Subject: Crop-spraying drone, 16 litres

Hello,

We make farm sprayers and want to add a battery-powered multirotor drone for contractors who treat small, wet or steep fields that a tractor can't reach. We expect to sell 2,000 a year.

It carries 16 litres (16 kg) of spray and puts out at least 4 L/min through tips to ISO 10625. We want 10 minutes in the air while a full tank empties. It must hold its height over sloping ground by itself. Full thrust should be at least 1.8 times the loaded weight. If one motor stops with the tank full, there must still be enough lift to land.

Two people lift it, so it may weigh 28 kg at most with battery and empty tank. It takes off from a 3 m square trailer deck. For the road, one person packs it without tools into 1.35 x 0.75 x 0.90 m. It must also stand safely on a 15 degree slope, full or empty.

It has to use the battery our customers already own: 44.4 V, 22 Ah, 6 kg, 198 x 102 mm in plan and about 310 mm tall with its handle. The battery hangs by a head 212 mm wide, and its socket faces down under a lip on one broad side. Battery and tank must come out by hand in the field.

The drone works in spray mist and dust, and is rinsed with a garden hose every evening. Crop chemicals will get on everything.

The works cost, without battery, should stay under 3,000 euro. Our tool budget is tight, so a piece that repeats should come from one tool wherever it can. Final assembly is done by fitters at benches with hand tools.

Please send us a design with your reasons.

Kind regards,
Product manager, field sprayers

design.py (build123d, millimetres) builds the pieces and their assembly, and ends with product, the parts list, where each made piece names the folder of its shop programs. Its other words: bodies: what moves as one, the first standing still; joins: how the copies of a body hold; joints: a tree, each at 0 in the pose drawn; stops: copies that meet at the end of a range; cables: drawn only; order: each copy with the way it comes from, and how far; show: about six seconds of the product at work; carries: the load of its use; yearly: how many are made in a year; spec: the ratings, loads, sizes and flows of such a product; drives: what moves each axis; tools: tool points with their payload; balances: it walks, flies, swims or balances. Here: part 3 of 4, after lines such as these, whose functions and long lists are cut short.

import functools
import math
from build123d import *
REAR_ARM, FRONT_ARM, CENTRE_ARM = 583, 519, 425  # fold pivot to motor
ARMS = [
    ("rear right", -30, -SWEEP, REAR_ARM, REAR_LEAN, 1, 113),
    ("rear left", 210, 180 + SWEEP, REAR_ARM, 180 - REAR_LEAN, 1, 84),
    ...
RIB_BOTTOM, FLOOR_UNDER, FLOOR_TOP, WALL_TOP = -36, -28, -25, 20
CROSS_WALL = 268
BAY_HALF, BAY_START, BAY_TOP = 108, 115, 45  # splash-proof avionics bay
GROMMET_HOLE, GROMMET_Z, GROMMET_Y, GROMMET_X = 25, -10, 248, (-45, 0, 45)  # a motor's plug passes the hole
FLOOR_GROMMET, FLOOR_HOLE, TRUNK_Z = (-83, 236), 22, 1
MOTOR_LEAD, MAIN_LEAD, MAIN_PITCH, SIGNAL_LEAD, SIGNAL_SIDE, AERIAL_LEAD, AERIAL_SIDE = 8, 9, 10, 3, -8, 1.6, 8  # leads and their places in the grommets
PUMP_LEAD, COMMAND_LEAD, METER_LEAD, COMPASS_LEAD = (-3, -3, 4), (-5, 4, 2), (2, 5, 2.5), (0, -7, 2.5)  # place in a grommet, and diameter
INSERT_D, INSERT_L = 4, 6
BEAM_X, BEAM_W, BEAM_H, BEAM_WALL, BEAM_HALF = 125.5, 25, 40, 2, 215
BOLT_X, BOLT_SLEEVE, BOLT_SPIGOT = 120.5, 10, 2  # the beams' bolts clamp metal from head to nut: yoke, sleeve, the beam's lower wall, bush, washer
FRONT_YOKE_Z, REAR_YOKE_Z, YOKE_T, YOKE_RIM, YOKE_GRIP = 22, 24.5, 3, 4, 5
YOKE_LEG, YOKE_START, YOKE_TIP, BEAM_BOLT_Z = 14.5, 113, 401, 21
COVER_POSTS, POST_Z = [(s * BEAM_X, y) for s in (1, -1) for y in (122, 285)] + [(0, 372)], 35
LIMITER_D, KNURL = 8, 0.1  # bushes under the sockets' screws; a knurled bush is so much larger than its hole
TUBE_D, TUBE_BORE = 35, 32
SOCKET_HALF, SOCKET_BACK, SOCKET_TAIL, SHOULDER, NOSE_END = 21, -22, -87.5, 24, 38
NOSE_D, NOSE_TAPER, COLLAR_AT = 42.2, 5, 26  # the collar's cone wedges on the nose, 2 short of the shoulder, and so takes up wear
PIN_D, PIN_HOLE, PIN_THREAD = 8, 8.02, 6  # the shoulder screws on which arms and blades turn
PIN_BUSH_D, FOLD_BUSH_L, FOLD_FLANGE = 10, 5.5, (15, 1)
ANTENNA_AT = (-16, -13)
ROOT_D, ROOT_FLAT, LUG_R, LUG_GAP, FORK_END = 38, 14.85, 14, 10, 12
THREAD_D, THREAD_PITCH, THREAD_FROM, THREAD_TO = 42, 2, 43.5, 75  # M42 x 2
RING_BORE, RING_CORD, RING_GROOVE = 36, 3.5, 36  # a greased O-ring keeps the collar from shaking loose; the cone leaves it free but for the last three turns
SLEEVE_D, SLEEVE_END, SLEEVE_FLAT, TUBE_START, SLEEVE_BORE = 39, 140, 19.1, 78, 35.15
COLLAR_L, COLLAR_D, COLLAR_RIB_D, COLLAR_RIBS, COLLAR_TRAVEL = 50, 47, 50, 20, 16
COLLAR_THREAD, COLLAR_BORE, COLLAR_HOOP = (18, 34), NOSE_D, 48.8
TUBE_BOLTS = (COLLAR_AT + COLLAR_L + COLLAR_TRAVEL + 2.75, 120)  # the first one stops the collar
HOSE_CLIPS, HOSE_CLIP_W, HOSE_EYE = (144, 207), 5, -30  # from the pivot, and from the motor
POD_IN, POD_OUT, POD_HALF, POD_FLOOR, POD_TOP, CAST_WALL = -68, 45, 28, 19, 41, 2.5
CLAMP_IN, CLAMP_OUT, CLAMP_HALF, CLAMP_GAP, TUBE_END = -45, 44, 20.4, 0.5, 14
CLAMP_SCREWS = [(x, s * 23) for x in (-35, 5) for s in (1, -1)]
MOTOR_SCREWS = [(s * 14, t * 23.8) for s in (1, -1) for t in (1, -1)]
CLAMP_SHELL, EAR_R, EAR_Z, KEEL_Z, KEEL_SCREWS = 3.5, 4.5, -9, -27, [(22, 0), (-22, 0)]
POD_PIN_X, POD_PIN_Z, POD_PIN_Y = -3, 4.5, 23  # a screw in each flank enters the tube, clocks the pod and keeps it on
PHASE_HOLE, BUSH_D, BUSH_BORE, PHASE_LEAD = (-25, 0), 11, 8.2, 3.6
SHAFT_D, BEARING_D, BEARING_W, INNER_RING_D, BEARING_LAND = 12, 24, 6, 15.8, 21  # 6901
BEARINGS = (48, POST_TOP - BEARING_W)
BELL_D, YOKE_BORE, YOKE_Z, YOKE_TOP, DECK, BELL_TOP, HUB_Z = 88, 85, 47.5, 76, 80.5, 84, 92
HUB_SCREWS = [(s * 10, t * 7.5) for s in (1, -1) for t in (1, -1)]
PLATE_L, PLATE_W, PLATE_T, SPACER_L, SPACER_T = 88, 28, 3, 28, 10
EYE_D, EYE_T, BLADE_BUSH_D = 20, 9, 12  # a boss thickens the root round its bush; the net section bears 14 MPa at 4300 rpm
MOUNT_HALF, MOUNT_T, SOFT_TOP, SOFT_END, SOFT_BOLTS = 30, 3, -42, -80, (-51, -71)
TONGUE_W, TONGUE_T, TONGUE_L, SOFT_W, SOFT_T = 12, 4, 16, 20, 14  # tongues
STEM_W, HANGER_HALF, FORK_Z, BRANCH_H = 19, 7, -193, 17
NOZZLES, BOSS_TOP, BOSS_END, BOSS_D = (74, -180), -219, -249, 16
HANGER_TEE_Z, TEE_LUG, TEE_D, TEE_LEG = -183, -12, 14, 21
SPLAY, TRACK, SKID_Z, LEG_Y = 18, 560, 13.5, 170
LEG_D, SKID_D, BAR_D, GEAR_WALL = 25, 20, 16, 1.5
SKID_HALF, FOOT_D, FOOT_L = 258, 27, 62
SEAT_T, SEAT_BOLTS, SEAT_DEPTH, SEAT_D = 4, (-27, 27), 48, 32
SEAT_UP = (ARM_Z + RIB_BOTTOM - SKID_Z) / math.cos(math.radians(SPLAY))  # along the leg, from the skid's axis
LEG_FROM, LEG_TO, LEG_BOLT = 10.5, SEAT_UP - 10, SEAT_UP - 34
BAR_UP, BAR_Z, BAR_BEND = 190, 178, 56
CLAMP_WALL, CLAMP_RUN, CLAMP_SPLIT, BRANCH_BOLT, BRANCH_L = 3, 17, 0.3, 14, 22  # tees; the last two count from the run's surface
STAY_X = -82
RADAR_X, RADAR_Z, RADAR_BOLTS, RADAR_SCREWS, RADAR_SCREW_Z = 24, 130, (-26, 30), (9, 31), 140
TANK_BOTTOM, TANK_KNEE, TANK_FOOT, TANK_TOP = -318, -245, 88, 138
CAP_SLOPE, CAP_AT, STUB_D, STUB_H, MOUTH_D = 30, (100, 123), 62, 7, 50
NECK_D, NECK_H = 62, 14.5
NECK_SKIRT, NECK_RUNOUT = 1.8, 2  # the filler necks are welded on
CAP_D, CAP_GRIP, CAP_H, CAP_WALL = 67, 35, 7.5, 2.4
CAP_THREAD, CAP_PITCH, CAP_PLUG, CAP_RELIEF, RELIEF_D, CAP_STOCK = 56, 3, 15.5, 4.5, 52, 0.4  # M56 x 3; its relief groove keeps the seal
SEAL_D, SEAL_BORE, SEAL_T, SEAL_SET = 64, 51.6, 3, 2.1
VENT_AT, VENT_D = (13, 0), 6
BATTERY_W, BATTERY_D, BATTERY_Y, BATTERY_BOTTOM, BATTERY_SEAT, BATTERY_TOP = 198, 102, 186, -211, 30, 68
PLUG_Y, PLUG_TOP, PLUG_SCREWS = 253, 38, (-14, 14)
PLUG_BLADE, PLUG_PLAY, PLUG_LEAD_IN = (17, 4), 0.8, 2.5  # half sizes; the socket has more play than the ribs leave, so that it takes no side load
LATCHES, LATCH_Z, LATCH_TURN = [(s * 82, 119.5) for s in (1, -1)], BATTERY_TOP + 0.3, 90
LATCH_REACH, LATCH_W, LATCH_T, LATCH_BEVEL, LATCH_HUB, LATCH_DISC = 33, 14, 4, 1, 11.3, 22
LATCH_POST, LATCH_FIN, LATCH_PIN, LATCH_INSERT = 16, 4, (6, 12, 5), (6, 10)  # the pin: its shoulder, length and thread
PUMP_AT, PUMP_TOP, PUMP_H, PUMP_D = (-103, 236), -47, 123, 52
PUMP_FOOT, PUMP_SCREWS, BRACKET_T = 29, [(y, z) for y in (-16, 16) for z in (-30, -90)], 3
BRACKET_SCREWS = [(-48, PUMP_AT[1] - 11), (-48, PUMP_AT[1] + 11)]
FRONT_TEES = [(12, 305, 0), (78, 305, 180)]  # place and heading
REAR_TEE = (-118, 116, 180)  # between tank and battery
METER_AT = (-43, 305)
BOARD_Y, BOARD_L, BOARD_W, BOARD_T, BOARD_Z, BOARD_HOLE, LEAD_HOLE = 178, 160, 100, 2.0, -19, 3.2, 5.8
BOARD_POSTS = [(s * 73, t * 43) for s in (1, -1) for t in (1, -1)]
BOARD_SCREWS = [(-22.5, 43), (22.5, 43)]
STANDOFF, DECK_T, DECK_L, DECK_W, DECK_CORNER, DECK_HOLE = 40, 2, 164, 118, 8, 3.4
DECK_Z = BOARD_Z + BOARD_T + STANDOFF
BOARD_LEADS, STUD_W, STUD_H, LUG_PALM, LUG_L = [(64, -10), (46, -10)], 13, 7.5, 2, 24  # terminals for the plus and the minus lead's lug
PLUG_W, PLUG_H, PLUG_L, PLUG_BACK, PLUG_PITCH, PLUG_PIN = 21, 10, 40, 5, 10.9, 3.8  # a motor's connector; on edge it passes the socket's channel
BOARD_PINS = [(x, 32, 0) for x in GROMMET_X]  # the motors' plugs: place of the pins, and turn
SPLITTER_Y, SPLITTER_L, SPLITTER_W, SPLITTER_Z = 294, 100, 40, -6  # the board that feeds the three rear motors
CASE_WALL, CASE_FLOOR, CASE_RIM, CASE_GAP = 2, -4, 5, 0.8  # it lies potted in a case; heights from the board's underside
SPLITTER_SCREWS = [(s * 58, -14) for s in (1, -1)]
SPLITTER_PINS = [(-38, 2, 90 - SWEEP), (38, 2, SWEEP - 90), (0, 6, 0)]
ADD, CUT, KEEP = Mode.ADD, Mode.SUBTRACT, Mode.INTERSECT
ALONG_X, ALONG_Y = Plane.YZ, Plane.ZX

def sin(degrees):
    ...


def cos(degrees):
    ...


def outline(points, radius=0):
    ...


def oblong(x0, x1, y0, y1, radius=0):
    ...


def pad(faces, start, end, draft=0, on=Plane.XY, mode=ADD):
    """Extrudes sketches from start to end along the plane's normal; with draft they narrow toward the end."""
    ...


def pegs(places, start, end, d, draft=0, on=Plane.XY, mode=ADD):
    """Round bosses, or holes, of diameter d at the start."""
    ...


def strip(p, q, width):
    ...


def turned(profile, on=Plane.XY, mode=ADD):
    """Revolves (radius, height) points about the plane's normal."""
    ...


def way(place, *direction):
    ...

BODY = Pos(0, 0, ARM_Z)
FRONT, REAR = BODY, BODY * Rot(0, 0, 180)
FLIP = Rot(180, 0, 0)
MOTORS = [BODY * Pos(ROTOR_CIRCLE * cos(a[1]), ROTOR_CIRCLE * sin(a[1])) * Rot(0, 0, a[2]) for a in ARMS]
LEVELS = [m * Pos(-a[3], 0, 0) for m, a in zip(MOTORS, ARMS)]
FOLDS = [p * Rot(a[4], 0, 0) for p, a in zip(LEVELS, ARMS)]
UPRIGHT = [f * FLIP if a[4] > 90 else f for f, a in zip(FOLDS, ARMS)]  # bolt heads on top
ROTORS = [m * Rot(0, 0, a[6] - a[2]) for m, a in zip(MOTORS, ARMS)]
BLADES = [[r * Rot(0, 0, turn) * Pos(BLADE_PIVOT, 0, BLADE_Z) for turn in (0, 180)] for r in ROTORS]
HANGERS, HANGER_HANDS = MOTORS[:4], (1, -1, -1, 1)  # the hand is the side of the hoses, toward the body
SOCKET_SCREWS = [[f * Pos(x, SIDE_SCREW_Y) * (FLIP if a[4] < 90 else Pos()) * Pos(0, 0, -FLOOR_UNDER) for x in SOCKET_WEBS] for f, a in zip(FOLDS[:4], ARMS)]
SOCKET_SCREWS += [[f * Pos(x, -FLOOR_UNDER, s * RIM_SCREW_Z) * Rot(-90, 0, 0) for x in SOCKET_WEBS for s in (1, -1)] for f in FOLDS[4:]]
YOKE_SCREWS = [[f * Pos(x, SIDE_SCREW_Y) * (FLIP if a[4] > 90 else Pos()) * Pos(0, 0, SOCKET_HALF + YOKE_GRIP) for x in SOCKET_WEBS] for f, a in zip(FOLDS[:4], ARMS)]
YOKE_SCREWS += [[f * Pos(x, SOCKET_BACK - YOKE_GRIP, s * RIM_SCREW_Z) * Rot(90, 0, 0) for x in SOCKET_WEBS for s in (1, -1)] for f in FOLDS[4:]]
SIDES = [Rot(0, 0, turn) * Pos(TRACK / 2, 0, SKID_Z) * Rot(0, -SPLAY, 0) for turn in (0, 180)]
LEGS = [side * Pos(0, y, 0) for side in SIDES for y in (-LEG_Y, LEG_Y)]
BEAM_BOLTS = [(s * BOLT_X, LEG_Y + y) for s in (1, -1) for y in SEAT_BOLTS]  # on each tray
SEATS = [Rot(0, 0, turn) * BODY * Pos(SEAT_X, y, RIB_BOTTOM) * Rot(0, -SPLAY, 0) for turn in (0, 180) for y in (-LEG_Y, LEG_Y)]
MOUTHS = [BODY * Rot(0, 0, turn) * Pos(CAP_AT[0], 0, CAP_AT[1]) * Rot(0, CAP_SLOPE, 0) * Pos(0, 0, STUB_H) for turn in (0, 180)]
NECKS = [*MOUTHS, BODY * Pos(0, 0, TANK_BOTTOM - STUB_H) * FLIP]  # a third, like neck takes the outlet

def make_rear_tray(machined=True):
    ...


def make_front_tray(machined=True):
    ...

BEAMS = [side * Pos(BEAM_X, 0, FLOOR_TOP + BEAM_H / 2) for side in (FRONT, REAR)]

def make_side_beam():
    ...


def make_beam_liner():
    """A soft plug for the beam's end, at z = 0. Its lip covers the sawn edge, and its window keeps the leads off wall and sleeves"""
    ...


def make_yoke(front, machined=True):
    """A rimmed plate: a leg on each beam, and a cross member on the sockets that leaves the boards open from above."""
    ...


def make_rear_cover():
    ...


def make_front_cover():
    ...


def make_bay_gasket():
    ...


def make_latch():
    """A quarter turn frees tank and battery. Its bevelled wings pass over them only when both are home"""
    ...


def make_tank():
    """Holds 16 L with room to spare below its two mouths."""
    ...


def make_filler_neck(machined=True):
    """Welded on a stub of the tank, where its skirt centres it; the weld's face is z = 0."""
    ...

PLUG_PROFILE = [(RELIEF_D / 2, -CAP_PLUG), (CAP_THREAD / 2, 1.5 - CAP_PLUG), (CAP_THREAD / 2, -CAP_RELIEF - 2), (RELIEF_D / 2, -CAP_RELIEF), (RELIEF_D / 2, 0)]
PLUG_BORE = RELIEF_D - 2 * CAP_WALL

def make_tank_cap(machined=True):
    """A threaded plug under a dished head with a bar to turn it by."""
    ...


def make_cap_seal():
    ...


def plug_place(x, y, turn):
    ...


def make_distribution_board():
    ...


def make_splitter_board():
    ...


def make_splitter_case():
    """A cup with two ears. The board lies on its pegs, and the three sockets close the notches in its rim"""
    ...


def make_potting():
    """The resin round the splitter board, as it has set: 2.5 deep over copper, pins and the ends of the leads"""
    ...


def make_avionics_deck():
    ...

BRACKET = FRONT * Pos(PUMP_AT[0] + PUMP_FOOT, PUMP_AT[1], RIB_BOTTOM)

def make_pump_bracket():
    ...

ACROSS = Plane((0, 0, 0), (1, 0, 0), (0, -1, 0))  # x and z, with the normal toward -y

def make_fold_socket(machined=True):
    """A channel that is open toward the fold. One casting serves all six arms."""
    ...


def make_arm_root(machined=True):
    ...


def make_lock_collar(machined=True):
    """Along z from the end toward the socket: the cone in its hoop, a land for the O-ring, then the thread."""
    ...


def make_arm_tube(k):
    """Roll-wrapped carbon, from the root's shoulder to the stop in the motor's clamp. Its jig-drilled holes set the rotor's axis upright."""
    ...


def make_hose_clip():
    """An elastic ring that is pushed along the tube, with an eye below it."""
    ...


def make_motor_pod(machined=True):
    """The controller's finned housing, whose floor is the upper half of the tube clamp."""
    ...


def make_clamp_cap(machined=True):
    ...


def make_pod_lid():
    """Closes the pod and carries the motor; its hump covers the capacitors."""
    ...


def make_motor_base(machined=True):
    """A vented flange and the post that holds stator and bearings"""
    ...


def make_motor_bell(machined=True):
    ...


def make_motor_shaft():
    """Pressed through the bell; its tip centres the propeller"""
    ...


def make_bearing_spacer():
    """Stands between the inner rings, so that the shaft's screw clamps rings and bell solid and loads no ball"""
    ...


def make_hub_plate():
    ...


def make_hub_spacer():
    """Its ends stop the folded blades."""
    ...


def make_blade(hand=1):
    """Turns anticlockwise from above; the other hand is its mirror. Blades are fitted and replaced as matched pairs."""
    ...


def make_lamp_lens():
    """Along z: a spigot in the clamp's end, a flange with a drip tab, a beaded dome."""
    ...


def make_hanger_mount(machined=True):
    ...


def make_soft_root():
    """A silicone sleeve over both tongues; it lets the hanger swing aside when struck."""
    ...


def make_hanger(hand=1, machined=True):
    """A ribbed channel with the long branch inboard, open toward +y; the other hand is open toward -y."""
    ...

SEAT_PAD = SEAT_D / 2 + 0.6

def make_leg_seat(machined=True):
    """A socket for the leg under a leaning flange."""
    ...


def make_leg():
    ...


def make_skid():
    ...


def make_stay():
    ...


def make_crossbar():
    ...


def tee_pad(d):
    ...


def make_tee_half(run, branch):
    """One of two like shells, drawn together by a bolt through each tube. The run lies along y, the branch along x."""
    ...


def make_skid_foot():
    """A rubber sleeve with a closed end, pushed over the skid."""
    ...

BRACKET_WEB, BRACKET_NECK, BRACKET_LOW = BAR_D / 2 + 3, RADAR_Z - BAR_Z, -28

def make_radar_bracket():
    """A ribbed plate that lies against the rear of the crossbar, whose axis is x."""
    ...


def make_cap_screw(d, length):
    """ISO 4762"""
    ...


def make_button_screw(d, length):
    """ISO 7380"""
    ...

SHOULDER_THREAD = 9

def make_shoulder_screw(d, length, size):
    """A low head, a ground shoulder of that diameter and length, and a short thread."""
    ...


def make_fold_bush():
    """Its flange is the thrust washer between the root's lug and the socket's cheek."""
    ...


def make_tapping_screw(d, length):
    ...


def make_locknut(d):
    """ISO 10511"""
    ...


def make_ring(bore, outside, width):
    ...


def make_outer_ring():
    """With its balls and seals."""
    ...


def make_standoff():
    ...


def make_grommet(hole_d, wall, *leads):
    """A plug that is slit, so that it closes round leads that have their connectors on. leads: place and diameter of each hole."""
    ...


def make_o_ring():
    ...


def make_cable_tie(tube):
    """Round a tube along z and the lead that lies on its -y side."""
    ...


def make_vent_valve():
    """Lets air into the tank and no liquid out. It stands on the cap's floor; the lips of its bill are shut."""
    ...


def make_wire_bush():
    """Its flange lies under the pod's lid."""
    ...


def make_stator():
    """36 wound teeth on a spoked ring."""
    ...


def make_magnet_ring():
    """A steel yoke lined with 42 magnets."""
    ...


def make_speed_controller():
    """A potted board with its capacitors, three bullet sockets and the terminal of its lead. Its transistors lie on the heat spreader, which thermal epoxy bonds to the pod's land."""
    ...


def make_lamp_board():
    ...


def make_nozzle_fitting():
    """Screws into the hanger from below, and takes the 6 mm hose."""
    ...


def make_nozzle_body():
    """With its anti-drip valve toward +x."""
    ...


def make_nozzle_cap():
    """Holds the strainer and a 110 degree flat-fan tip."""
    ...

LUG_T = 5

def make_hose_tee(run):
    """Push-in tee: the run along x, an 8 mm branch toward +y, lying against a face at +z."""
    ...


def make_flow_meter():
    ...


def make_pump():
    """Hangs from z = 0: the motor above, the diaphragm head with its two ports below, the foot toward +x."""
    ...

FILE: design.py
def make_pump_rotor():
    """The motor's rotor and the eccentric that works the diaphragms."""
    with BuildPart() as rotor:
        turned([(0, -0.5), (3, -0.5), (3, -13), (16, -13), (16, -45), (3, -45), (3, -75.95), (0, -75.95)])
        pegs([(1.5, 0)], -65, -73, 16)
    return rotor.part


ELBOW_Z, ELBOW_Y = -15, 30


def make_tank_outlet():
    """Quick-release valve with a strainer above and a 12 mm swivel elbow toward +y. It screws into its neck as a cap does, with the seal at z = 0."""
    with BuildPart() as outlet:
        plug = [(PLUG_BORE / 2, 0), (PLUG_BORE / 2, CAP_PLUG), *((r, -z) for r, z in PLUG_PROFILE)]
        turned([(0, 38), (8, 38), (10, 0), *plug, (CAP_D / 2, 0), (CAP_D / 2, -6), (11, -6), (11, -25), (0, -25)])
        pad([strip((32 * cos(a), 32 * sin(a)), (CAP_GRIP * cos(a), CAP_GRIP * sin(a)), 4) for a in range(0, 360, 30)], 0, -6)
        pegs([(ELBOW_Z, 0)], 0, ELBOW_Y, 17, on=ALONG_Y)
        pegs([(0, 0)], ELBOW_Z - 6.5, 34, 13, mode=CUT)
        pegs([(ELBOW_Z, 0)], 0, ELBOW_Y, 12.1, on=ALONG_Y, mode=CUT)
        pad(oblong(-12, 12, -2.5, 2.5), 6, 32, mode=CUT)
    return outlet.part


def make_battery():
    """Hangs by its head on the rim of the bay. The funnel of its socket, whose contacts float, finds the plug's tapered blade."""
    half, y0, y1 = BATTERY_W / 2, BATTERY_Y - BATTERY_D / 2, BATTERY_Y + BATTERY_D / 2
    with BuildPart() as battery:
        pad(oblong(-half, half, y0, y1, 5), BATTERY_BOTTOM, BATTERY_SEAT)
        pad([oblong(s * (half - 19), s * (half - 1), y0 + 1, y1 - 1, 4) for s in (1, -1)], BATTERY_BOTTOM, BATTERY_BOTTOM - 6, 20)
        pad(oblong(-half - 7, half + 7, y0, y1, 5), BATTERY_SEAT, BATTERY_TOP, 1)
        chamfer(battery.faces().sort_by(Axis.Z)[-1].edges(), 3)
        pad(oblong(-28, 28, y1 - 8, PLUG_Y + 12, 3), PLUG_TOP + 1, BATTERY_TOP - 5)
        x, y = (v + PLUG_PLAY for v in PLUG_BLADE)
        pad(oblong(-x, x, PLUG_Y - y, PLUG_Y + y), PLUG_TOP, PLUG_TOP + 14, mode=CUT)
        pad(oblong(-x - PLUG_LEAD_IN, x + PLUG_LEAD_IN, PLUG_Y - y - PLUG_LEAD_IN, PLUG_Y + y + PLUG_LEAD_IN), PLUG_TOP + 1, PLUG_TOP + 5, 40, mode=CUT)
        pad([oblong(s * 3, s * 15, PLUG_Y - y, PLUG_Y + y) for s in (1, -1)], PLUG_TOP + 13.05, PLUG_TOP + 14)  # the roots of its two contacts, without their spring jaws
        grip = [(-62, 0), (-52, 0), (-42, 18), (42, 18), (52, 0), (62, 0), (47, 25), (-47, 25)]
        pad(outline([(x, BATTERY_TOP + z) for x, z in grip], 0), -BATTERY_Y - 11, -BATTERY_Y + 11, on=ACROSS)
    return battery.part


def make_battery_plug():
    with BuildPart() as plug:
        pad(oblong(-22, 22, -10, 10, 3), FLOOR_TOP, PLUG_TOP)
        pad(oblong(*(s * v for v in PLUG_BLADE for s in (-1, 1))), PLUG_TOP, PLUG_TOP + 13, 2)
        pegs([(x, -3.5) for x in PLUG_SCREWS], FLOOR_TOP, FLOOR_TOP + 7, 3, mode=CUT)
    return plug.part


def make_motor_plug():
    """Two power poles and two signal pins, keyed by two cut corners; the lead leaves toward +y. The board's socket and the lead's plug are drawn as one"""
    w, h = PLUG_W / 2, PLUG_H
    with BuildPart() as plug:
        pad(outline([(-w, 0), (w, 0), (w, h - 3), (w - 3, h), (3 - w, h), (-w, h - 3)]), 0, -PLUG_L, on=ACROSS)
    return plug.part


def make_supply_terminal():
    with BuildPart() as terminal:
        pad(oblong(-STUD_W / 2, STUD_W / 2, -STUD_W / 2, STUD_W / 2), 0, STUD_H)
        pegs([(0, 0)], 0, STUD_H, 5, mode=CUT)
    return terminal.part


def make_cable_lug():
    """The barrel, in its shrink sleeve, points to +y."""
    with BuildPart() as lug:
        pad(oblong(-5.5, 5.5, -6, 11, 3), 0, LUG_PALM)
        pegs([(MAIN_LEAD / 2 - 0.5, 0)], 9, LUG_L, MAIN_LEAD, on=ALONG_Y)
        pegs([(0, 0)], 0, LUG_PALM, 5.3, mode=CUT)
    return lug.part


def make_module(length, width, height, radius=3):
    """A cased unit that stands on its adhesive pad."""
    with BuildPart() as module:
        pad(oblong(-length / 2, length / 2, -width / 2, width / 2, radius), 0, height)
        chamfer(module.faces().sort_by(Axis.Z)[-1].edges(), 1)
    return module.part


def make_satellite_antenna():
    with BuildPart() as antenna:
        Cylinder(24, 14, align=(Align.CENTER, Align.CENTER, Align.MIN))
        fillet(antenna.edges().sort_by(Axis.Z)[-1], 5)
    return antenna.part


def make_whip_antenna():
    with BuildPart() as antenna:
        turned([(0, 4.5), (2.5, 4.5), (2.5, 0), (4, 0), (4, -10), (3, -13), (2.6, -90), (1.5, -92), (0, -92)])
    return antenna.part


def make_radar():
    """Looks down; its lug lies in the bracket's neck. It counts from the crossbar's axis."""
    top = RADAR_Z - BAR_Z
    with BuildPart() as radar:
        pad(oblong(RADAR_X - 43, RADAR_X + 43, -30, 30, 6), top, top - 27, 11)
        pad(oblong(2, 37, -BAR_D / 2, 0), top, top + 17)
        pegs([(x, RADAR_SCREW_Z - BAR_Z) for x in RADAR_SCREWS], BAR_D / 2, 0, 4, on=ACROSS, mode=CUT)
    return radar.part


# ================================================================ places of the copies
TO_X, TO_Y, TO_MINUS_Y = Rot(0, 90, 0), Rot(-90, 0, 0), Rot(90, 0, 0)  # where a piece's z is turned to


def on(place, points, z=0):
    return [place * Pos(x, y, z) for x, y in points]


def heading(tray, x, y, turn):
    return tray * Pos(x, y, RIB_BOTTOM - TEE_D / 2) * Rot(0, 0, turn)


SEAT_BOLT_PLACES = [(x, s * y) for s in (1, -1) for x, y in BEAM_BOLTS]  # the front four, then the rear four
LINERS = [beam * turn * Pos(0, 0, BEAM_HALF) for beam in BEAMS for turn in (TO_Y, TO_MINUS_Y)]
LATCH_PLACES = on(REAR, LATCHES, LATCH_Z)
BEAM_SLEEVE_L, BEAM_BUSH_L, FOLD_PIN_L, BLADE_PIN_L = BEAM_H - BEAM_WALL + BOLT_SPIGOT, FLOOR_TOP - RIB_BOTTOM + SEAT_T, 2 * SOCKET_HALF, SPACER_T + 2 * PLATE_T - 1  # a blade's nut sets its friction
# a tee's first shell; the second is turned over about the branch
SKID_TEES = [leg * Rot(0, -90, 0) for leg in LEGS]
BAR_TEES = [leg * Pos(0, 0, BAR_UP) * Rot(0, 0, 180) * Rot(90, 0, 0) for leg in LEGS]
BARS = [Pos(0, y, BAR_Z) for y in (-LEG_Y, LEG_Y)]
STAY_TEES = [bar * Pos(STAY_X, 0, 0) * Rot(0, 0, turn) for bar, turn in zip(BARS, (90, -90))]
SKIDS = [side * TO_Y for side in SIDES]
FEET = [side * turn * Pos(0, 0, SKID_HALF + 4 - FOOT_L) for side in SIDES for turn in (TO_Y, TO_MINUS_Y)]


def through(tee, run, d, on_branch):
    """The middle of a tee's bolt, and half the length that it grips."""
    return tee * Pos((run / 2 + BRANCH_BOLT) * on_branch, 0, 0), tee_pad(d)


LEG_BOLTS = [(leg * Pos(0, 0, LEG_BOLT) * TO_X, SEAT_PAD) for leg in LEGS]
LEG_BOLTS += [through(t * FLIP, SKID_D, LEG_D, 1) for t in SKID_TEES] + [through(t, LEG_D, LEG_D, 0) for t in BAR_TEES]
SKID_BOLTS = [through(t * FLIP, SKID_D, SKID_D, 0) for t in SKID_TEES]
BAR_BOLTS = [through(t, LEG_D, BAR_D, 1) for t in BAR_TEES] + [through(t, BAR_D, BAR_D, k) for t in STAY_TEES for k in (0, 1)]
RADAR_BOLT_PLACES = [(BARS[0] * Pos(x, (BAR_D / 2 - BRACKET_WEB) / 2, 0) * TO_MINUS_Y, (BAR_D / 2 + BRACKET_WEB) / 2) for x in RADAR_BOLTS]
GEAR_BOLTS = LEG_BOLTS + SKID_BOLTS + BAR_BOLTS + RADAR_BOLT_PLACES
SLEEVE_BOLTS = [(f * Pos(x, 0, 0) * (TO_Y if k in (2, 3) else TO_MINUS_Y), SLEEVE_FLAT) for k, f in enumerate(FOLDS) for x in TUBE_BOLTS]  # heads toward the tail, or on top
POD_PINS = [m * Pos(POD_PIN_X, 0, POD_PIN_Z) * turn * Pos(0, 0, POD_PIN_Y) for m in MOTORS for turn in (TO_Y, TO_MINUS_Y)]
FOLD_BUSHES = [f * side * Pos(0, 0, ROOT_FLAT) for f in FOLDS for side in (Pos(), FLIP)]
FOLD_BOLTS = [(u, SOCKET_HALF) for u in UPRIGHT]
BLADE_BOLTS = [(b, SPACER_T / 2 + PLATE_T) for pair in BLADES for b in pair]
SOFT_BOLT_PLACES = [(m * Pos(0, 0, z) * (TO_MINUS_Y if hand > 0 else TO_Y), SOFT_T / 2) for m, hand in zip(HANGERS, HANGER_HANDS) for z in SOFT_BOLTS]


def heads(bolts):
    return [middle * Pos(0, 0, half) for middle, half in bolts]


def nuts(bolts):
    return [middle * Pos(0, 0, -half) * FLIP * Rot(0, 0, 30) for middle, half in bolts]


HOSE_CLIP_PLACES = [level * Pos(x, 0, 0) for level, a in zip(LEVELS[:4], ARMS) for x in (HOSE_CLIPS[0], a[3] - HOSE_CLIPS[1])]
NOZZLE_PLACES = [m * Pos(x, 0, BOSS_END) * Rot(0, 0, 0 if x > 0 else 180) for m in HANGERS for x in NOZZLES]
HANGER_TEES = [m * Pos(0, hand * (HANGER_HALF + TEE_D / 2), HANGER_TEE_Z) * Rot(0, 0, 90 - 90 * hand) * TO_MINUS_Y for m, hand in zip(HANGERS, HANGER_HANDS)]
BODY_TEES = [heading(FRONT, *t) for t in FRONT_TEES] + [heading(REAR, *REAR_TEE)]
METER = heading(FRONT, *METER_AT, 0)

LUG_SCREWS = [t * Pos(0, TEE_LUG, TEE_D / 2 - LUG_T) * FLIP for t in [*HANGER_TEES, *BODY_TEES, METER]]
PUMP = FRONT * Pos(*PUMP_AT, PUMP_TOP)
OUTLET = BODY * Pos(0, 0, TANK_BOTTOM - STUB_H - NECK_H - SEAL_SET)
ANTENNAS = [f * Pos(*ANTENNA_AT, 0) * (FLIP if a[4] > 90 else Pos()) * Pos(0, 0, -SOCKET_HALF) for f, a in zip(FOLDS[2:4], ARMS[2:4])]
BOARD = FRONT * Pos(0, BOARD_Y, BOARD_Z)
AVIONICS = FRONT * Pos(0, BOARD_Y, DECK_Z + DECK_T)
LEFT_GROMMET, NOSE_GROMMET, RIGHT_GROMMET = (FRONT * Pos(x, CROSS_WALL - 1.75, GROMMET_Z) * Rot(0, 0, 180 * (x < 0)) * TO_Y for x in GROMMET_X)
SUPPLY_GROMMET, LOOM_GROMMET = (FRONT * Pos(s * (BAY_HALF - 1.75), GROMMET_Y, TRUNK_Z) * Rot(0, 90 * s, 0) for s in (1, -1))
PUMP_GROMMET = FRONT * Pos(*FLOOR_GROMMET, (FLOOR_UNDER + FLOOR_TOP) / 2)
MOTOR_HOLE = (0, GROMMET_Z - BOARD_Z - BOARD_T - PLUG_H / 2, MOTOR_LEAD)
LEG_TIES, BAR_TIE = on(LEGS[0], [(0, 0)], SEAT_UP - 110) + on(LEGS[0], [(0, 0)], BAR_UP + 70), BARS[0] * Pos(115, 0, 0) * TO_X
SPLITTER = REAR * Pos(0, SPLITTER_Y, SPLITTER_Z)
MOTOR_PLUGS = [board * plug_place(*pins) for board, places in ((BOARD, BOARD_PINS), (SPLITTER, SPLITTER_PINS)) for pins in places]
# the avionics on their deck: place and size
CONTROLLER, POWER_MODULE, RECEIVER, CAN_HUB = ((0, -33), (66, 46, 20)), ((52, -29), (30, 44, 15)), ((-52, -29), (30, 44, 12)), ((-36, 33), (58, 42, 18))
SATELLITE = (-56, 336, FRONT_YOKE_Z + YOKE_T)  # on the yoke, where its compass is furthest from the main leads
STATUS_LAMP = REAR * Pos(0, 306.5, FLOOR_UNDER) * FLIP

if __name__ == "__main__":
    beam, socket, root, collar, o_ring = make_side_beam(), make_fold_socket(), make_arm_root(), make_lock_collar(), make_o_ring()
    front_tube, centre_tube, hose_clip, fold_bush, liner, latch = make_arm_tube(2), make_arm_tube(4), make_hose_clip(), make_fold_bush(), make_beam_liner(), make_latch()
    pod, clamp_cap, lid, base, bell, shaft, lens = make_motor_pod(), make_clamp_cap(), make_pod_lid(), make_motor_base(), make_motor_bell(), make_motor_shaft(), make_lamp_lens()
    stator, magnets, controller, lamp = make_stator(), make_magnet_ring(), make_speed_controller(), make_lamp_board()
    inner_ring, outer_ring, large_washer = make_ring(SHAFT_D, INNER_RING_D, BEARING_W), make_outer_ring(), make_ring(5.3, 15, 1.2)
    hub_plate, spacer, left_blade, right_blade, blade_washer = make_hub_plate(), make_hub_spacer(), make_blade(1), make_blade(-1), make_ring(PIN_D + 0.2, EYE_D, (SPACER_T - EYE_T) / 2)
    mount, soft_root, hangers = make_hanger_mount(), make_soft_root(), {hand: make_hanger(hand) for hand in (1, -1)}
    fitting, nozzle_body, nozzle_cap, hanger_tee, body_tee = make_nozzle_fitting(), make_nozzle_body(), make_nozzle_cap(), make_hose_tee(6), make_hose_tee(8)
    seat, leg, skid, crossbar, foot = make_leg_seat(), make_leg(), make_skid(), make_crossbar(), make_skid_foot()
    skid_tee, bar_tee, stay_tee = make_tee_half(SKID_D, LEG_D), make_tee_half(LEG_D, BAR_D), make_tee_half(BAR_D, BAR_D)
    tank_cap, cap_seal, vent, standoff, plug, antenna = make_tank_cap(), make_cap_seal(), make_vent_valve(), make_standoff(), make_motor_plug(), make_whip_antenna()
    insert, filler_neck, wire_bush = make_ring(3, INSERT_D, -INSERT_L), make_filler_neck(), make_wire_bush()
    limiter, blade_bush, bearing_spacer, leg_tie = make_ring(5.3, LIMITER_D, FLOOR_UNDER + SOCKET_HALF), make_ring(PIN_D + 0.05, BLADE_BUSH_D, EYE_T), make_bearing_spacer(), make_cable_tie(LEG_D)
    side_grommet, terminal, lug = make_grommet(GROMMET_HOLE, 3.4, MOTOR_HOLE, (AERIAL_SIDE, 0, AERIAL_LEAD)), make_supply_terminal(), make_cable_lug()
    beam_sleeve, beam_bush, latch_insert, wave_washer = make_ring(5.3, BOLT_SLEEVE, BEAM_SLEEVE_L), make_ring(5.3, BOLT_SLEEVE, -BEAM_BUSH_L), make_ring(5, LATCH_INSERT[0], -LATCH_INSERT[1]), make_ring(6.4, 12, LATCH_PIN[1] - LATCH_HUB)
    button, cap_screw, shoulder_screw, tapping, nut = (functools.cache(make) for make in (make_button_screw, make_cap_screw, make_shoulder_screw, make_tapping_screw, make_locknut))
    assembly = Compound(children=[
        FRONT * make_front_tray(),  # Front tray-1
        REAR * make_rear_tray(),  # Rear tray-1
        *[p * beam for p in BEAMS],  # Side beam
        *[p * liner for p in LINERS],  # Beam liner
        *[p * beam_sleeve for p in on(BODY, SEAT_BOLT_PLACES, FLOOR_TOP + BEAM_WALL)],  # Beam sleeve
        *[p * beam_bush for p in on(BODY, SEAT_BOLT_PLACES, FLOOR_TOP)],  # Beam bush
        FRONT * make_yoke(True),  # Front yoke-1
        REAR * make_yoke(False),  # Rear yoke-1
        *[p * button(5, 12) for screws in YOKE_SCREWS for p in screws],  # Yoke screw
        REAR * make_rear_cover(),  # Rear cover-1
        FRONT * make_front_cover(),  # Front cover-1
        FRONT * Pos(0, 0, BAY_TOP) * make_bay_gasket(),  # Bay gasket-1
        *[p * insert for p in on(BOARD, BOARD_POSTS + BOARD_SCREWS) + on(SPLITTER, SPLITTER_SCREWS, CASE_FLOOR - CASE_WALL)],  # Insert
        *[p * button(3, 8) for tray in (REAR, FRONT) for p in on(tray, COVER_POSTS, POST_Z + 2)],  # Cover screw
        *[p * side_grommet for p in (LEFT_GROMMET, RIGHT_GROMMET)],  # Side arm grommet
        NOSE_GROMMET * make_grommet(GROMMET_HOLE, 3.4, MOTOR_HOLE, COMPASS_LEAD),  # Nose grommet-1
        SUPPLY_GROMMET * make_grommet(GROMMET_HOLE, 3.4, *((s * MAIN_PITCH / 2, 0, MAIN_LEAD) for s in (1, -1)), (0, SIGNAL_SIDE, SIGNAL_LEAD)),  # Supply grommet-1
        LOOM_GROMMET * make_grommet(GROMMET_HOLE, 3.4, (0, SIGNAL_SIDE, SIGNAL_LEAD)),  # Loom grommet-1
        PUMP_GROMMET * make_grommet(FLOOR_HOLE, FLOOR_TOP - FLOOR_UNDER, PUMP_LEAD, COMMAND_LEAD, METER_LEAD),  # Pump grommet-1
        *[p * cap_screw(5, 70) for p in on(BODY, SEAT_BOLT_PLACES, BEAM_BOLT_Z)],  # Beam bolt
        *[p * FLIP * large_washer for p in on(BODY, SEAT_BOLT_PLACES, RIB_BOTTOM - SEAT_T)],  # Beam washer
        *[p * FLIP * nut(5) for p in on(BODY, SEAT_BOLT_PLACES, RIB_BOTTOM - SEAT_T - 1.2)],  # Beam nut
        # landing gear
        *[p * seat for p in SEATS],  # Leg seat
        *[p * leg for p in LEGS],  # Leg
        *[p * skid for p in SKIDS],  # Skid
        *[p * foot for p in FEET],  # Skid foot
        *[p * crossbar for p in BARS],  # Crossbar
        Pos(STAY_X, 0, BAR_Z) * TO_Y * make_stay(),  # Stay-1
        *[p * side * skid_tee for p in SKID_TEES for side in (Pos(), FLIP)],  # Skid tee shell
        *[p * side * bar_tee for p in BAR_TEES for side in (Pos(), FLIP)],  # Crossbar tee shell
        *[p * side * stay_tee for p in STAY_TEES for side in (Pos(), FLIP)],  # Stay tee shell
        *[p * button(4, 40) for p in heads(LEG_BOLTS)],  # Leg bolt
        *[p * button(4, 35) for p in heads(SKID_BOLTS)],  # Skid bolt
        *[p * button(4, 30) for p in heads(BAR_BOLTS)],  # Crossbar bolt
        *[p * button(4, 25) for p in heads(RADAR_BOLT_PLACES)],  # Radar bracket bolt
        *[p * nut(4) for p in nuts(GEAR_BOLTS)],  # Gear nut
        BARS[0] * make_radar_bracket(),  # Radar bracket-1
        BARS[0] * make_radar(),  # Ground radar-1
        *[BARS[0] * Pos(x, -BRACKET_WEB, RADAR_SCREW_Z - BAR_Z) * TO_MINUS_Y * button(4, 10) for x in RADAR_SCREWS],  # Radar screw
        *[p * leg_tie for p in LEG_TIES],  # Leg tie
        BAR_TIE * make_cable_tie(BAR_D),  # Crossbar tie-1
        # arms
        *[p * socket for p in FOLDS],  # Fold socket
        *[p * button(5, 16) for screws in SOCKET_SCREWS for p in screws],  # Socket screw
        *[p * limiter for screws in SOCKET_SCREWS for p in screws],  # Socket bush
        *[p * fold_bush for p in FOLD_BUSHES],  # Fold bush
        *[p * shoulder_screw(PIN_D, FOLD_PIN_L, PIN_THREAD) for p in heads(FOLD_BOLTS)],  # Fold bolt
        *[p * nut(PIN_THREAD) for p in nuts(FOLD_BOLTS)],  # Fold nut
        *[p * root for p in FOLDS],  # Arm root
        *[p * Pos((NOSE_END + THREAD_FROM - 1) / 2, 0, 0) * TO_X * o_ring for p in FOLDS],  # Collar ring
        *[p * Pos(COLLAR_AT, 0, 0) * TO_X * collar for p in FOLDS],  # Lock collar
        LEVELS[0] * make_arm_tube(0),  # Rear arm tube-1
        LEVELS[1] * make_arm_tube(1),  # Mirrored rear arm tube-1
        *[p * front_tube for p in LEVELS[2:4]],  # Front arm tube
        *[p * centre_tube for p in LEVELS[4:]],  # Centre arm tube
        *[p * cap_screw(3, 45) for p in heads(SLEEVE_BOLTS)],  # Tube bolt
        *[p * nut(3) for p in nuts(SLEEVE_BOLTS)],  # Tube nut
        *[p * hose_clip for p in HOSE_CLIP_PLACES],  # Hose clip
        *[p * antenna for p in ANTENNAS],  # Whip antenna
        # power units
        *[p * pod for p in MOTORS],  # Motor pod
        *[p * clamp_cap for p in MOTORS],  # Clamp cap
        *[p * FLIP * cap_screw(4, 16) for m in MOTORS for p in on(m, CLAMP_SCREWS, EAR_Z)],  # Clamp screw
        *[p * button(3, 10) for p in POD_PINS],  # Pod screw
        *[p * controller for p in MOTORS],  # Speed controller
        *[p * lid for p in MOTORS],  # Pod lid
        *[p * Pos(*PHASE_HOLE) * wire_bush for p in MOTORS],  # Wire bush
        *[p * base for p in MOTORS],  # Motor base
        *[p * FLIP * cap_screw(3, 30) for m in MOTORS for p in on(m, MOTOR_SCREWS, POD_FLOOR)],  # Motor screw
        *[p * stator for p in MOTORS],  # Stator
        *[p * Pos(0, 0, z) * outer_ring for p in MOTORS for z in BEARINGS],  # Bearing outer ring
        *[p * Pos(0, 0, z) * inner_ring for p in MOTORS for z in BEARINGS],  # Bearing inner ring
        *[p * Pos(0, 0, BEARINGS[0] + BEARING_W) * bearing_spacer for p in MOTORS],  # Bearing spacer
        *[p * shaft for p in ROTORS],  # Motor shaft
        *[p * Pos(0, 0, BEARINGS[0]) * FLIP * large_washer for p in ROTORS],  # Shaft washer
        *[p * Pos(0, 0, BEARINGS[0] - 1.2) * FLIP * button(5, 10) for p in ROTORS],  # Shaft screw
        *[p * bell for p in ROTORS],  # Motor bell
        *[p * magnets for p in ROTORS],  # Magnet ring
        *[p * Rot(90, 0, 0) * TO_X * lens for p in MOTORS],  # Lamp lens
        *[p * Rot(90, 0, 0) * TO_X * lamp for p in MOTORS],  # Arm lamp
        # propellers
        *[p * Pos(0, 0, z) * hub_plate for p in ROTORS for z in (HUB_Z, HUB_Z + PLATE_T + SPACER_T)],  # Hub plate
        *[p * Pos(0, 0, HUB_Z + PLATE_T) * spacer for p in ROTORS],  # Hub spacer
        *[p * button(3, 25) for r in ROTORS for p in on(r, HUB_SCREWS, HUB_Z + 2 * PLATE_T + SPACER_T)],  # Hub screw
        *[p * left_blade for pair, a in zip(BLADES, ARMS) if a[5] > 0 for p in pair],  # Anticlockwise blade
        *[p * right_blade for pair, a in zip(BLADES, ARMS) if a[5] < 0 for p in pair],  # Clockwise blade
        *[p * Pos(0, 0, -EYE_T / 2) * blade_bush for pair in BLADES for p in pair],  # Blade bush
        *[p * Pos(0, 0, z) * blade_washer for pair in BLADES for p in pair for z in (-SPACER_T / 2, EYE_T / 2)],  # Blade washer
        *[p * shoulder_screw(PIN_D, BLADE_PIN_L, PIN_THREAD) for p in heads(BLADE_BOLTS)],  # Blade bolt
        *[p * nut(PIN_THREAD) for p in nuts(BLADE_BOLTS)],  # Blade nut
        # spray system
        BODY * make_tank(),  # Tank-1
        *[p * filler_neck for p in NECKS],  # Filler neck
        *[p * Pos(0, 0, NECK_H) * cap_seal for p in NECKS],  # Cap seal
        *[p * Pos(0, 0, NECK_H + SEAL_SET) * tank_cap for p in MOUTHS],  # Tank cap
        *[p * Pos(*VENT_AT, NECK_H + SEAL_SET) * vent for p in MOUTHS],  # Vent valve
        OUTLET * make_tank_outlet(),  # Tank outlet-1
        BRACKET * make_pump_bracket(),  # Pump bracket-1
        *[p * FLIP * tapping(4.2, 13) for p in on(FRONT, BRACKET_SCREWS, RIB_BOTTOM - BRACKET_T)],  # Bracket screw
        PUMP * make_pump(),  # Pump-1
        PUMP * make_pump_rotor(),  # Pump rotor-1
        *[PUMP * Pos(PUMP_FOOT + BRACKET_T, y, z) * TO_X * button(4, 10) for y, z in PUMP_SCREWS],  # Pump screw
        METER * make_flow_meter(),  # Flow meter-1
        *[p * body_tee for p in BODY_TEES],  # Body tee
        *[p * mount for p in HANGERS],  # Hanger mount
        *[p * FLIP * button(3, 8) for m in HANGERS for p in on(m, KEEL_SCREWS, KEEL_Z - MOUNT_T)],  # Mount screw
        *[p * soft_root for p in HANGERS],  # Soft root
        *[p * button(3, 20) for p in heads(SOFT_BOLT_PLACES)],  # Soft root bolt
        *[p * nut(3) for p in nuts(SOFT_BOLT_PLACES)],  # Soft root nut
        *[p * hangers[1] for p, hand in zip(HANGERS, HANGER_HANDS) if hand > 0],  # Right-hand hanger
        *[p * hangers[-1] for p, hand in zip(HANGERS, HANGER_HANDS) if hand < 0],  # Left-hand hanger
        *[p * hanger_tee for p in HANGER_TEES],  # Hanger tee
        *[p * tapping(2.9, 13) for p in LUG_SCREWS],  # Lug screw
        *[p * fitting for p in NOZZLE_PLACES],  # Nozzle fitting
        *[p * nozzle_body for p in NOZZLE_PLACES],  # Nozzle body
        *[p * nozzle_cap for p in NOZZLE_PLACES],  # Nozzle cap
        # supply and avionics
        REAR * make_battery(),  # Battery-1
        *[p * latch_insert for p in LATCH_PLACES],  # Latch insert
        *[p * latch for p in LATCH_PLACES],  # Latch
        *[p * Pos(0, 0, LATCH_HUB) * wave_washer for p in LATCH_PLACES],  # Latch washer
        *[p * Pos(0, 0, LATCH_PIN[1]) * shoulder_screw(*LATCH_PIN) for p in LATCH_PLACES],  # Latch screw
        REAR * Pos(0, PLUG_Y, 0) * make_battery_plug(),  # Battery plug-1
        *[REAR * Pos(x, PLUG_Y - 3.5, FLOOR_UNDER) * FLIP * button(3, 8) for x in PLUG_SCREWS],  # Plug screw
        BOARD * make_distribution_board(),  # Distribution board-1
        SPLITTER * make_splitter_board(),  # Splitter board-1
        SPLITTER * make_splitter_case(),  # Splitter case-1
        SPLITTER * make_potting(),  # Potting-1
        *[p * terminal for p in on(BOARD, BOARD_LEADS, BOARD_T)],  # Supply terminal
        *[p * lug for p in on(BOARD, BOARD_LEADS, BOARD_T + STUD_H)],  # Cable lug
        *[p * button(5, 8) for p in on(BOARD, BOARD_LEADS, BOARD_T + STUD_H + LUG_PALM)],  # Terminal screw
        *[p * plug for p in MOTOR_PLUGS],  # Motor plug
        *[p * standoff for p in on(BOARD, BOARD_POSTS, BOARD_T)],  # Standoff
        *[p * button(3, 8) for p in on(BOARD, BOARD_SCREWS, BOARD_T) + on(SPLITTER, SPLITTER_SCREWS, CASE_FLOOR)],  # Board screw
        AVIONICS * Pos(0, 0, -DECK_T) * make_avionics_deck(),  # Avionics deck-1
        *[p * button(3, 8) for p in on(AVIONICS, BOARD_POSTS)],  # Deck screw
        AVIONICS * Pos(*CONTROLLER[0]) * make_module(*CONTROLLER[1]),  # Flight controller-1
        AVIONICS * Pos(*POWER_MODULE[0]) * make_module(*POWER_MODULE[1]),  # Power module-1
        AVIONICS * Pos(*RECEIVER[0]) * make_module(*RECEIVER[1]),  # Receiver-1
        AVIONICS * Pos(*CAN_HUB[0]) * make_module(*CAN_HUB[1]),  # CAN hub-1
        FRONT * Pos(*SATELLITE) * make_satellite_antenna(),  # Satellite antenna-1
        STATUS_LAMP * make_module(30, 22, 8),  # Status lamp-1
    ])


# ================================================================ the product
BLACK, ORANGE, METAL = "#202124 plastic", "#f58a1f plastic", "#26272a paint"
NYLON, ALLOY, CASTING = "PA6-GF30", "aluminium 6061-T6", "aluminium A380"


def made(folder, material, finish, **more):
    return {"folder": folder, "material": material, "finish": finish, **more}


def bought(name, finish, material, grams, **more):
    return {"bought": name, "finish": finish, "material": material, "grams": grams, **more}


def thread(male, d, pitch, start, end):
    return {"male": male, "d": d, "pitch": pitch, "from": list(start), "to": list(end)}


def carbon_tube(arm, hand=""):
    length = arm + TUBE_END - TUBE_START
    return bought(f"carbon fibre tube {TUBE_D} x {TUBE_BORE} x {length}, cross-drilled{hand}", "#1b1c1e plastic", "carbon fibre", round(0.245 * length))


def pivot_screw(d, length, size, finish):
    pitch, grams = {5: 0.8, 6: 1}[size], round(0.0062 * (d ** 2 * (length + 7) + size ** 2 * SHOULDER_THREAD), 1)
    return bought(f"low-head shoulder screw {d} x {length}, M{size}, A4-80", finish, "stainless steel 316", grams, threads=[thread(True, size, pitch, (0, 0, -length), (0, 0, -length - SHOULDER_THREAD))])


def grommet(hole_d, leads):
    return bought(f"slit rubber grommet for a {hole_d} mm hole, with ways for leads of {leads} mm", "black rubber", "rubber EPDM", round(hole_d ** 2 / 200, 1))


LARGE_WASHER = bought("large washer ISO 7093 M5", "stainless steel", "stainless steel 304", 1.5)
CABLE_TIE = bought("cable tie 2.5 x 150", BLACK, "PA6", 0.4, flexible=True)
NOZZLE = "anti-drip spray nozzle with 6 mm push-in fitting and 110 degree flat-fan tip, size 015"
PUMP_UNIT = "brushless motor 48 V 150 W with pulse-commanded driver and diaphragm pump head, 5 L/min at 3.5 bar"
MOTOR_KIT = "frameless outrunner motor 81 x 20, windings sealed in resin, 36 slots, 42 poles, 120 rpm/V, 48 V 3000 W"
PIECES = {
    "Front tray": made("front_tray", NYLON, BLACK),
    "Rear tray": made("rear_tray", NYLON, BLACK),
    "Side beam": made("side_beam", "aluminium 6063-T6", METAL),
    "Beam liner": made("beam_liner", "TPU", "black rubber"),
    "Front yoke": made("front_yoke", CASTING, "aluminium"),
    "Rear yoke": made("rear_yoke", CASTING, "aluminium"),
    "Front cover": made("front_cover", "ASA", ORANGE),
    "Rear cover": made("rear_cover", "ASA", ORANGE),
    "Bay gasket": made("bay_gasket", "foam", "black rubber"),
    "Latch": made("latch", NYLON, BLACK),
    "Leg seat": made("leg_seat", NYLON, BLACK),
    "Leg": made("leg", ALLOY, METAL),
    "Skid": made("skid", ALLOY, METAL),
    "Skid foot": made("skid_foot", "rubber EPDM", "black rubber"),
    "Crossbar": made("crossbar", "aluminium 6061-T4", METAL),
    "Stay": made("stay", ALLOY, METAL),
    "Skid tee shell": made("skid_tee_shell", NYLON, BLACK),
    "Crossbar tee shell": made("crossbar_tee_shell", NYLON, BLACK),
    "Stay tee shell": made("stay_tee_shell", NYLON, BLACK),
    "Radar bracket": made("radar_bracket", NYLON, BLACK),
    "Fold socket": made("fold_socket", CASTING, METAL),
    "Arm root": made("arm_root", CASTING, METAL, threads=[thread(True, THREAD_D, THREAD_PITCH, (THREAD_FROM, 0, 0), (THREAD_TO, 0, 0))]),
    "Lock collar": made("lock_collar", NYLON, BLACK, threads=[thread(False, THREAD_D, THREAD_PITCH, (0, 0, COLLAR_THREAD[0]), (0, 0, COLLAR_THREAD[1]))]),
    "Hose clip": made("hose_clip", "TPU", "black rubber"),
    "Motor pod": made("motor_pod", CASTING, METAL),
    "Clamp cap": made("clamp_cap", CASTING, METAL),
    "Pod lid": made("pod_lid", CASTING, METAL),
    "Motor base": made("motor_base", CASTING, METAL),
    "Motor bell": made("motor_bell", CASTING, METAL),
    "Motor shaft": made("motor_shaft", "stainless steel 303", "stainless steel"),
    "Bearing spacer": made("bearing_spacer", ALLOY, "aluminium"),
    "Lamp lens": made("lamp_lens", "PC", "#b4f5bc plastic"),
    "Hub plate": made("hub_plate", "aluminium 5052-H32", METAL),
    "Hub spacer": made("hub_spacer", ALLOY, METAL),
    "Anticlockwise blade": made("anticlockwise_blade", NYLON, "#2c2e33 plastic"),
    "Clockwise blade": made("clockwise_blade", NYLON, "#2c2e33 plastic"),
    "Tank": made("tank", "HDPE", "#eeeee6 plastic"),
    "Filler neck": made("filler_neck", "HDPE", "#eeeee6 plastic", threads=[thread(False, CAP_THREAD, CAP_PITCH, (0, 0, NECK_RUNOUT), (0, 0, NECK_H))]),
    "Tank cap": made("tank_cap", "PP", BLACK, threads=[thread(True, CAP_THREAD, CAP_PITCH, (0, 0, -CAP_PLUG), (0, 0, -CAP_RELIEF))]),
    "Cap seal": made("cap_seal", "foam", "black rubber"),  # closed-cell FKM sponge
    "Pump bracket": made("pump_bracket", "aluminium 5052-H32", METAL),
    "Hanger mount": made("hanger_mount", NYLON, BLACK),
    "Soft root": made("soft_root", "silicone", "black rubber"),
    "Right-hand hanger": made("right_hand_hanger", NYLON, "#303236 plastic"),
    "Left-hand hanger": made("left_hand_hanger", NYLON, "#303236 plastic"),
    "Avionics deck": made("avionics_deck", "phenolic laminate", BLACK),
    "Distribution board": made("distribution_board", "FR4", "black plastic"),
    "Splitter board": made("splitter_board", "FR4", "black plastic"),
    "Splitter case": made("splitter_case", NYLON, BLACK),
    "Potting": bought("polyurethane potting resin", BLACK, "resin", 36),
    "Rear arm tube": carbon_tube(REAR_ARM),
    "Mirrored rear arm tube": carbon_tube(REAR_ARM, " to the other hand"),
    "Front arm tube": carbon_tube(FRONT_ARM),
    "Centre arm tube": carbon_tube(CENTRE_ARM),
    "Stator": bought(MOTOR_KIT, "copper", "electrical steel M270-35A", 350),
    "Magnet ring": bought(MOTOR_KIT, METAL, "steel", 135),
    "Speed controller": bought("potted field-oriented speed controller 52 V 80 A", "#1d4a2c plastic", "FR4", 85),
    "Arm lamp": bought("green LED lamp board 12 V 1 W", "#35e05a plastic", "FR4", 4),
    "Bearing inner ring": {"bought": "BEARING 6901"},
    "Bearing outer ring": {"bought": "BEARING 6901"},
    "Shaft washer": LARGE_WASHER,
    "Beam washer": LARGE_WASHER,
    "Socket bush": bought(f"knurled compression limiter M5, {LIMITER_D} x {-FLOOR_UNDER - SOCKET_HALF}", "brass", "brass", 1.7),
    "Beam bush": bought(f"knurled compression limiter M5, {BOLT_SLEEVE} x {BEAM_BUSH_L}", "aluminium", ALLOY, 2.3),
    "Beam sleeve": bought(f"round spacer 5.3 x {BOLT_SLEEVE} x {BEAM_SLEEVE_L}", "aluminium", ALLOY, 6.1),
    "Blade bush": bought(f"knurled bush {PIN_D} x {BLADE_BUSH_D} x {EYE_T}", "brass", "phosphor bronze", 4.9),
    "Fold bush": bought(f"flanged wrapped bush {PIN_D} x {PIN_BUSH_D} x {FOLD_BUSH_L}, bronze lined with PTFE", "brass", "phosphor bronze", 2.1),
    "Fold bolt": pivot_screw(PIN_D, FOLD_PIN_L, PIN_THREAD, "blackened steel"),
    "Blade bolt": pivot_screw(PIN_D, BLADE_PIN_L, PIN_THREAD, "stainless steel"),
    "Latch screw": pivot_screw(*LATCH_PIN, "blackened steel"),
    "Latch washer": bought("wave spring washer 6.4 x 12, 1.2 high when free, 100 N/mm", "stainless steel", "stainless spring steel 301", 0.2),
    "Latch insert": {"bought": f"INSERT M{LATCH_PIN[2]}x{LATCH_INSERT[1]}"},
    "Collar ring": {"bought": f"ORING {RING_BORE}x{RING_CORD}"},
    "Blade washer": bought(f"nylon shim washer {PIN_D + 0.2} x {EYE_D} x {(SPACER_T - EYE_T) / 2}", "white plastic", "PA6", 0.15),
    "Nozzle fitting": bought(NOZZLE, "#e6e8ea plastic", "acetal (POM)", 4, threads=[thread(True, 10, 1, (0, 0, 0), (0, 0, 11))]),
    "Nozzle body": bought(NOZZLE, BLACK, "acetal (POM)", 14),
    "Nozzle cap": bought(NOZZLE, "#f2c522 plastic", "acetal (POM)", 8),

    "Hanger tee": bought("push-in tee 6-8-6 with mounting lug", BLACK, "acetal (POM)", 8),
    "Body tee": bought("push-in tee 8-8-8 with mounting lug", BLACK, "acetal (POM)", 9),
    "Flow meter": bought("pulse flow meter 0.2 to 6 L/min, 5 V", BLACK, "acetal (POM)", 35),
    "Pump": bought(PUMP_UNIT, BLACK, "PA6-GF30", 308, threads=[thread(False, 4, 0.7, (PUMP_FOOT, y, z), (PUMP_FOOT - 8, y, z)) for y, z in PUMP_SCREWS]),
    "Pump rotor": bought(PUMP_UNIT, "steel", "steel", 80),
    "Tank outlet": bought("screw-in tank valve with strainer and 12 mm quick-release elbow", BLACK, "PP", 42, threads=[thread(True, CAP_THREAD, CAP_PITCH, (0, 0, CAP_PLUG), (0, 0, CAP_RELIEF))]),
    "Vent valve": bought(f"duckbill vent valve for a {VENT_D} mm hole", "black rubber", "rubber FKM", 0.4),
    "Battery": bought("lithium battery pack 12S 44.4 V 22 Ah 25 C with protection board and thermistor", "#989994 plastic", "PC-ABS", 6000),
    "Battery plug": bought("sealed anti-spark blade connector 60 V 400 A peak, 220 A steady, for two pairs of 6 AWG leads", BLACK, "PA6-GF30 V0", 120, threads=[thread(False, 3, 0.5, (x, -3.5, FLOOR_TOP), (x, -3.5, FLOOR_TOP + 7)) for x in PLUG_SCREWS]),
    "Motor plug": bought("sealed 2+2 pole connector pair, right-angle, 90 A, with two signal pins", BLACK, "PA6 V0", 17),
    "Supply terminal": bought("solder terminal M5, 200 A", "zinc steel", "brass", 9, threads=[thread(False, 5, 0.8, (0, 0, STUD_H), (0, 0, 0))]),
    "Cable lug": bought("crimp ring lug 6 AWG, M5", "zinc steel", "copper", 7),
    "Flight controller": bought("flight controller 5 V 5 W with inertial sensors and barometer", METAL, "aluminium", 90),
    "Power module": bought("power module 60 V to 5 V 3 A", METAL, "aluminium", 40),
    "Receiver": bought("radio receiver 2.4 GHz 5 V 2 W", BLACK, "ABS", 30),
    "CAN hub": bought("CAN hub 60 V to 12 V 2 A", METAL, "aluminium", 65),
    "Satellite antenna": bought("satellite antenna with compass 5 V 0.5 W", "white plastic", "ABS", 40),
    "Status lamp": bought("LED status lamp 5 V 1 W", "#3a3d40 plastic", "PC", 12),
    "Whip antenna": bought("whip antenna 2.4 GHz with M5 stud", BLACK, "TPU", 8, threads=[thread(True, 5, 0.8, (0, 0, 0), (0, 0, 4.5))]),
    "Ground radar": bought("terrain radar 24 GHz 12 V 2 W", BLACK, "PC", 110, threads=[thread(False, 4, 0.7, (x, -BAR_D / 2, RADAR_SCREW_Z - BAR_Z), (x, 0, RADAR_SCREW_Z - BAR_Z)) for x in RADAR_SCREWS]),
    "Side arm grommet": grommet(GROMMET_HOLE, f"{MOTOR_LEAD} and {AERIAL_LEAD}"),
    "Nose grommet": grommet(GROMMET_HOLE, f"{MOTOR_LEAD} and {COMPASS_LEAD[2]}"),
    "Supply grommet": grommet(GROMMET_HOLE, f"{MAIN_LEAD}, {MAIN_LEAD} and {SIGNAL_LEAD}"),
    "Loom grommet": grommet(GROMMET_HOLE, SIGNAL_LEAD),
    "Pump grommet": grommet(FLOOR_HOLE, f"{PUMP_LEAD[2]}, {COMMAND_LEAD[2]} and {METER_LEAD[2]}"),
    "Leg tie": CABLE_TIE,
    "Crossbar tie": CABLE_TIE,
    "Wire bush": bought(f"rubber cable bush {BUSH_D} x {BUSH_BORE}", "black rubber", "rubber EPDM", 0.5),
    "Standoff": bought(f"brass standoff M3 x {STANDOFF}, male and female", "brass", "brass", 7, threads=[thread(True, 3, 0.5, (0, 0, 0), (0, 0, -6)), thread(False, 3, 0.5, (0, 0, STANDOFF), (0, 0, STANDOFF - 8))]),
    "Insert": {"bought": f"INSERT M3x{INSERT_L}"},
}
# screws in metal go in with medium threadlocker; every nut has a nylon insert
FASTENERS = {
    "ISO7380 M3x8": ["Cover screw", "Mount screw", "Plug screw", "Board screw", "Deck screw"], "ISO7380 M3x10": ["Pod screw"], "ISO7380 M3x20": ["Soft root bolt"], "ISO7380 M3x25": ["Hub screw"],
    "ISO7380 M4x10": ["Pump screw", "Radar screw"], "ISO7380 M4x25": ["Radar bracket bolt"], "ISO7380 M4x30": ["Crossbar bolt"], "ISO7380 M4x35": ["Skid bolt"], "ISO7380 M4x40": ["Leg bolt"],
    "ISO7380 M5x8": ["Terminal screw"], "ISO7380 M5x10": ["Shaft screw"], "ISO7380 M5x12": ["Yoke screw"], "ISO7380 M5x16": ["Socket screw"],
    "ISO4762 M3x30": ["Motor screw"], "ISO4762 M3x45": ["Tube bolt"], "ISO4762 M4x16": ["Clamp screw"], "ISO4762 M5x70": ["Beam bolt"],
    "ISO10511 M3": ["Tube nut", "Soft root nut"], "ISO10511 M4": ["Gear nut"], "ISO10511 M5": ["Beam nut"], "ISO10511 M6": ["Fold nut", "Blade nut"],
    "TAPPING 2.9x13": ["Lug screw"], "TAPPING 4.2x13": ["Bracket screw"],
}
BLACKENED = ("Clamp screw", "Motor screw", "Mount screw", "Soft root bolt", "Soft root nut", "Lug screw", "Fold nut", "Radar screw", "Radar bracket bolt", "Skid bolt", "Gear nut")
PIECES |= {name: {"bought": size, "finish": "blackened steel" if name in BLACKENED else "stainless steel", "material": "stainless steel 304"} for size, names in FASTENERS.items() for name in names}


def one(name, k):
    return f"{name}-{k + 1}"


def some(name, k, each):
    """The k-th lot of copies."""
    return [one(name, each * k + i) for i in range(each)]


def tube_of(k):
    return one(("Rear", "Mirrored rear")[k] + " arm tube", 0) if k < 2 else one(("Front", "Centre")[k // 4] + " arm tube", k % 2)


def blades_of(k):
    return some("Anticlockwise blade" if ARMS[k][5] > 0 else "Clockwise blade", sum(a[5] == ARMS[k][5] for a in ARMS[:k]), 2)


def on_socket(name, k):
    """The screws or bushes of the k-th socket."""
    first = sum(len(screws) for screws in SOCKET_SCREWS[:k])
    return [one(name, first + i) for i in range(len(SOCKET_SCREWS[k]))]


def hanger_of(k):
    return one("Right-hand hanger" if HANGER_HANDS[k] > 0 else "Left-hand hanger", HANGER_HANDS[:k].count(HANGER_HANDS[k]))


def nozzle(n):
    return [one(part, n) for part in ("Nozzle fitting", "Nozzle body", "Nozzle cap")]


def put(copies, place=None, way_in=(0, 0, 1), travel=30):
    step = {"put": copies if isinstance(copies, list) else [copies]}
    return step if place is None else {**step, "from": way(place, *way_in), "travel": travel}


def group(name, *steps):
    return {"group": name, "steps": list(steps)}


UP, DOWN, OUT = (0, 0, 1), (0, 0, -1), (1, 0, 0)
BODIES, JOINS, JOINTS, STOPS, DRIVES = {"frame": [], "pump rotor": ["Pump rotor-1"]}, [], [], [], []
COLLAR_TURNS = 360 * COLLAR_TRAVEL // THREAD_PITCH
SPUN = 1440
FULL_THRUST = 135

# for transport the hubs stand across the arms; the blades point outboard on the side arms and inboard on the other two
PARKED = {}
for k, (name, _, arm_heading, _, _, sense, phase) in enumerate(ARMS):
    PARKED[f"{name} rotor"] = sense * ((sense * (arm_heading + 90 - phase)) % 360)
    PARKED |= {f"{name} blade {i + 1}": (90 if i else -90) * (1 if k < 4 else -1) for i in (0, 1)}
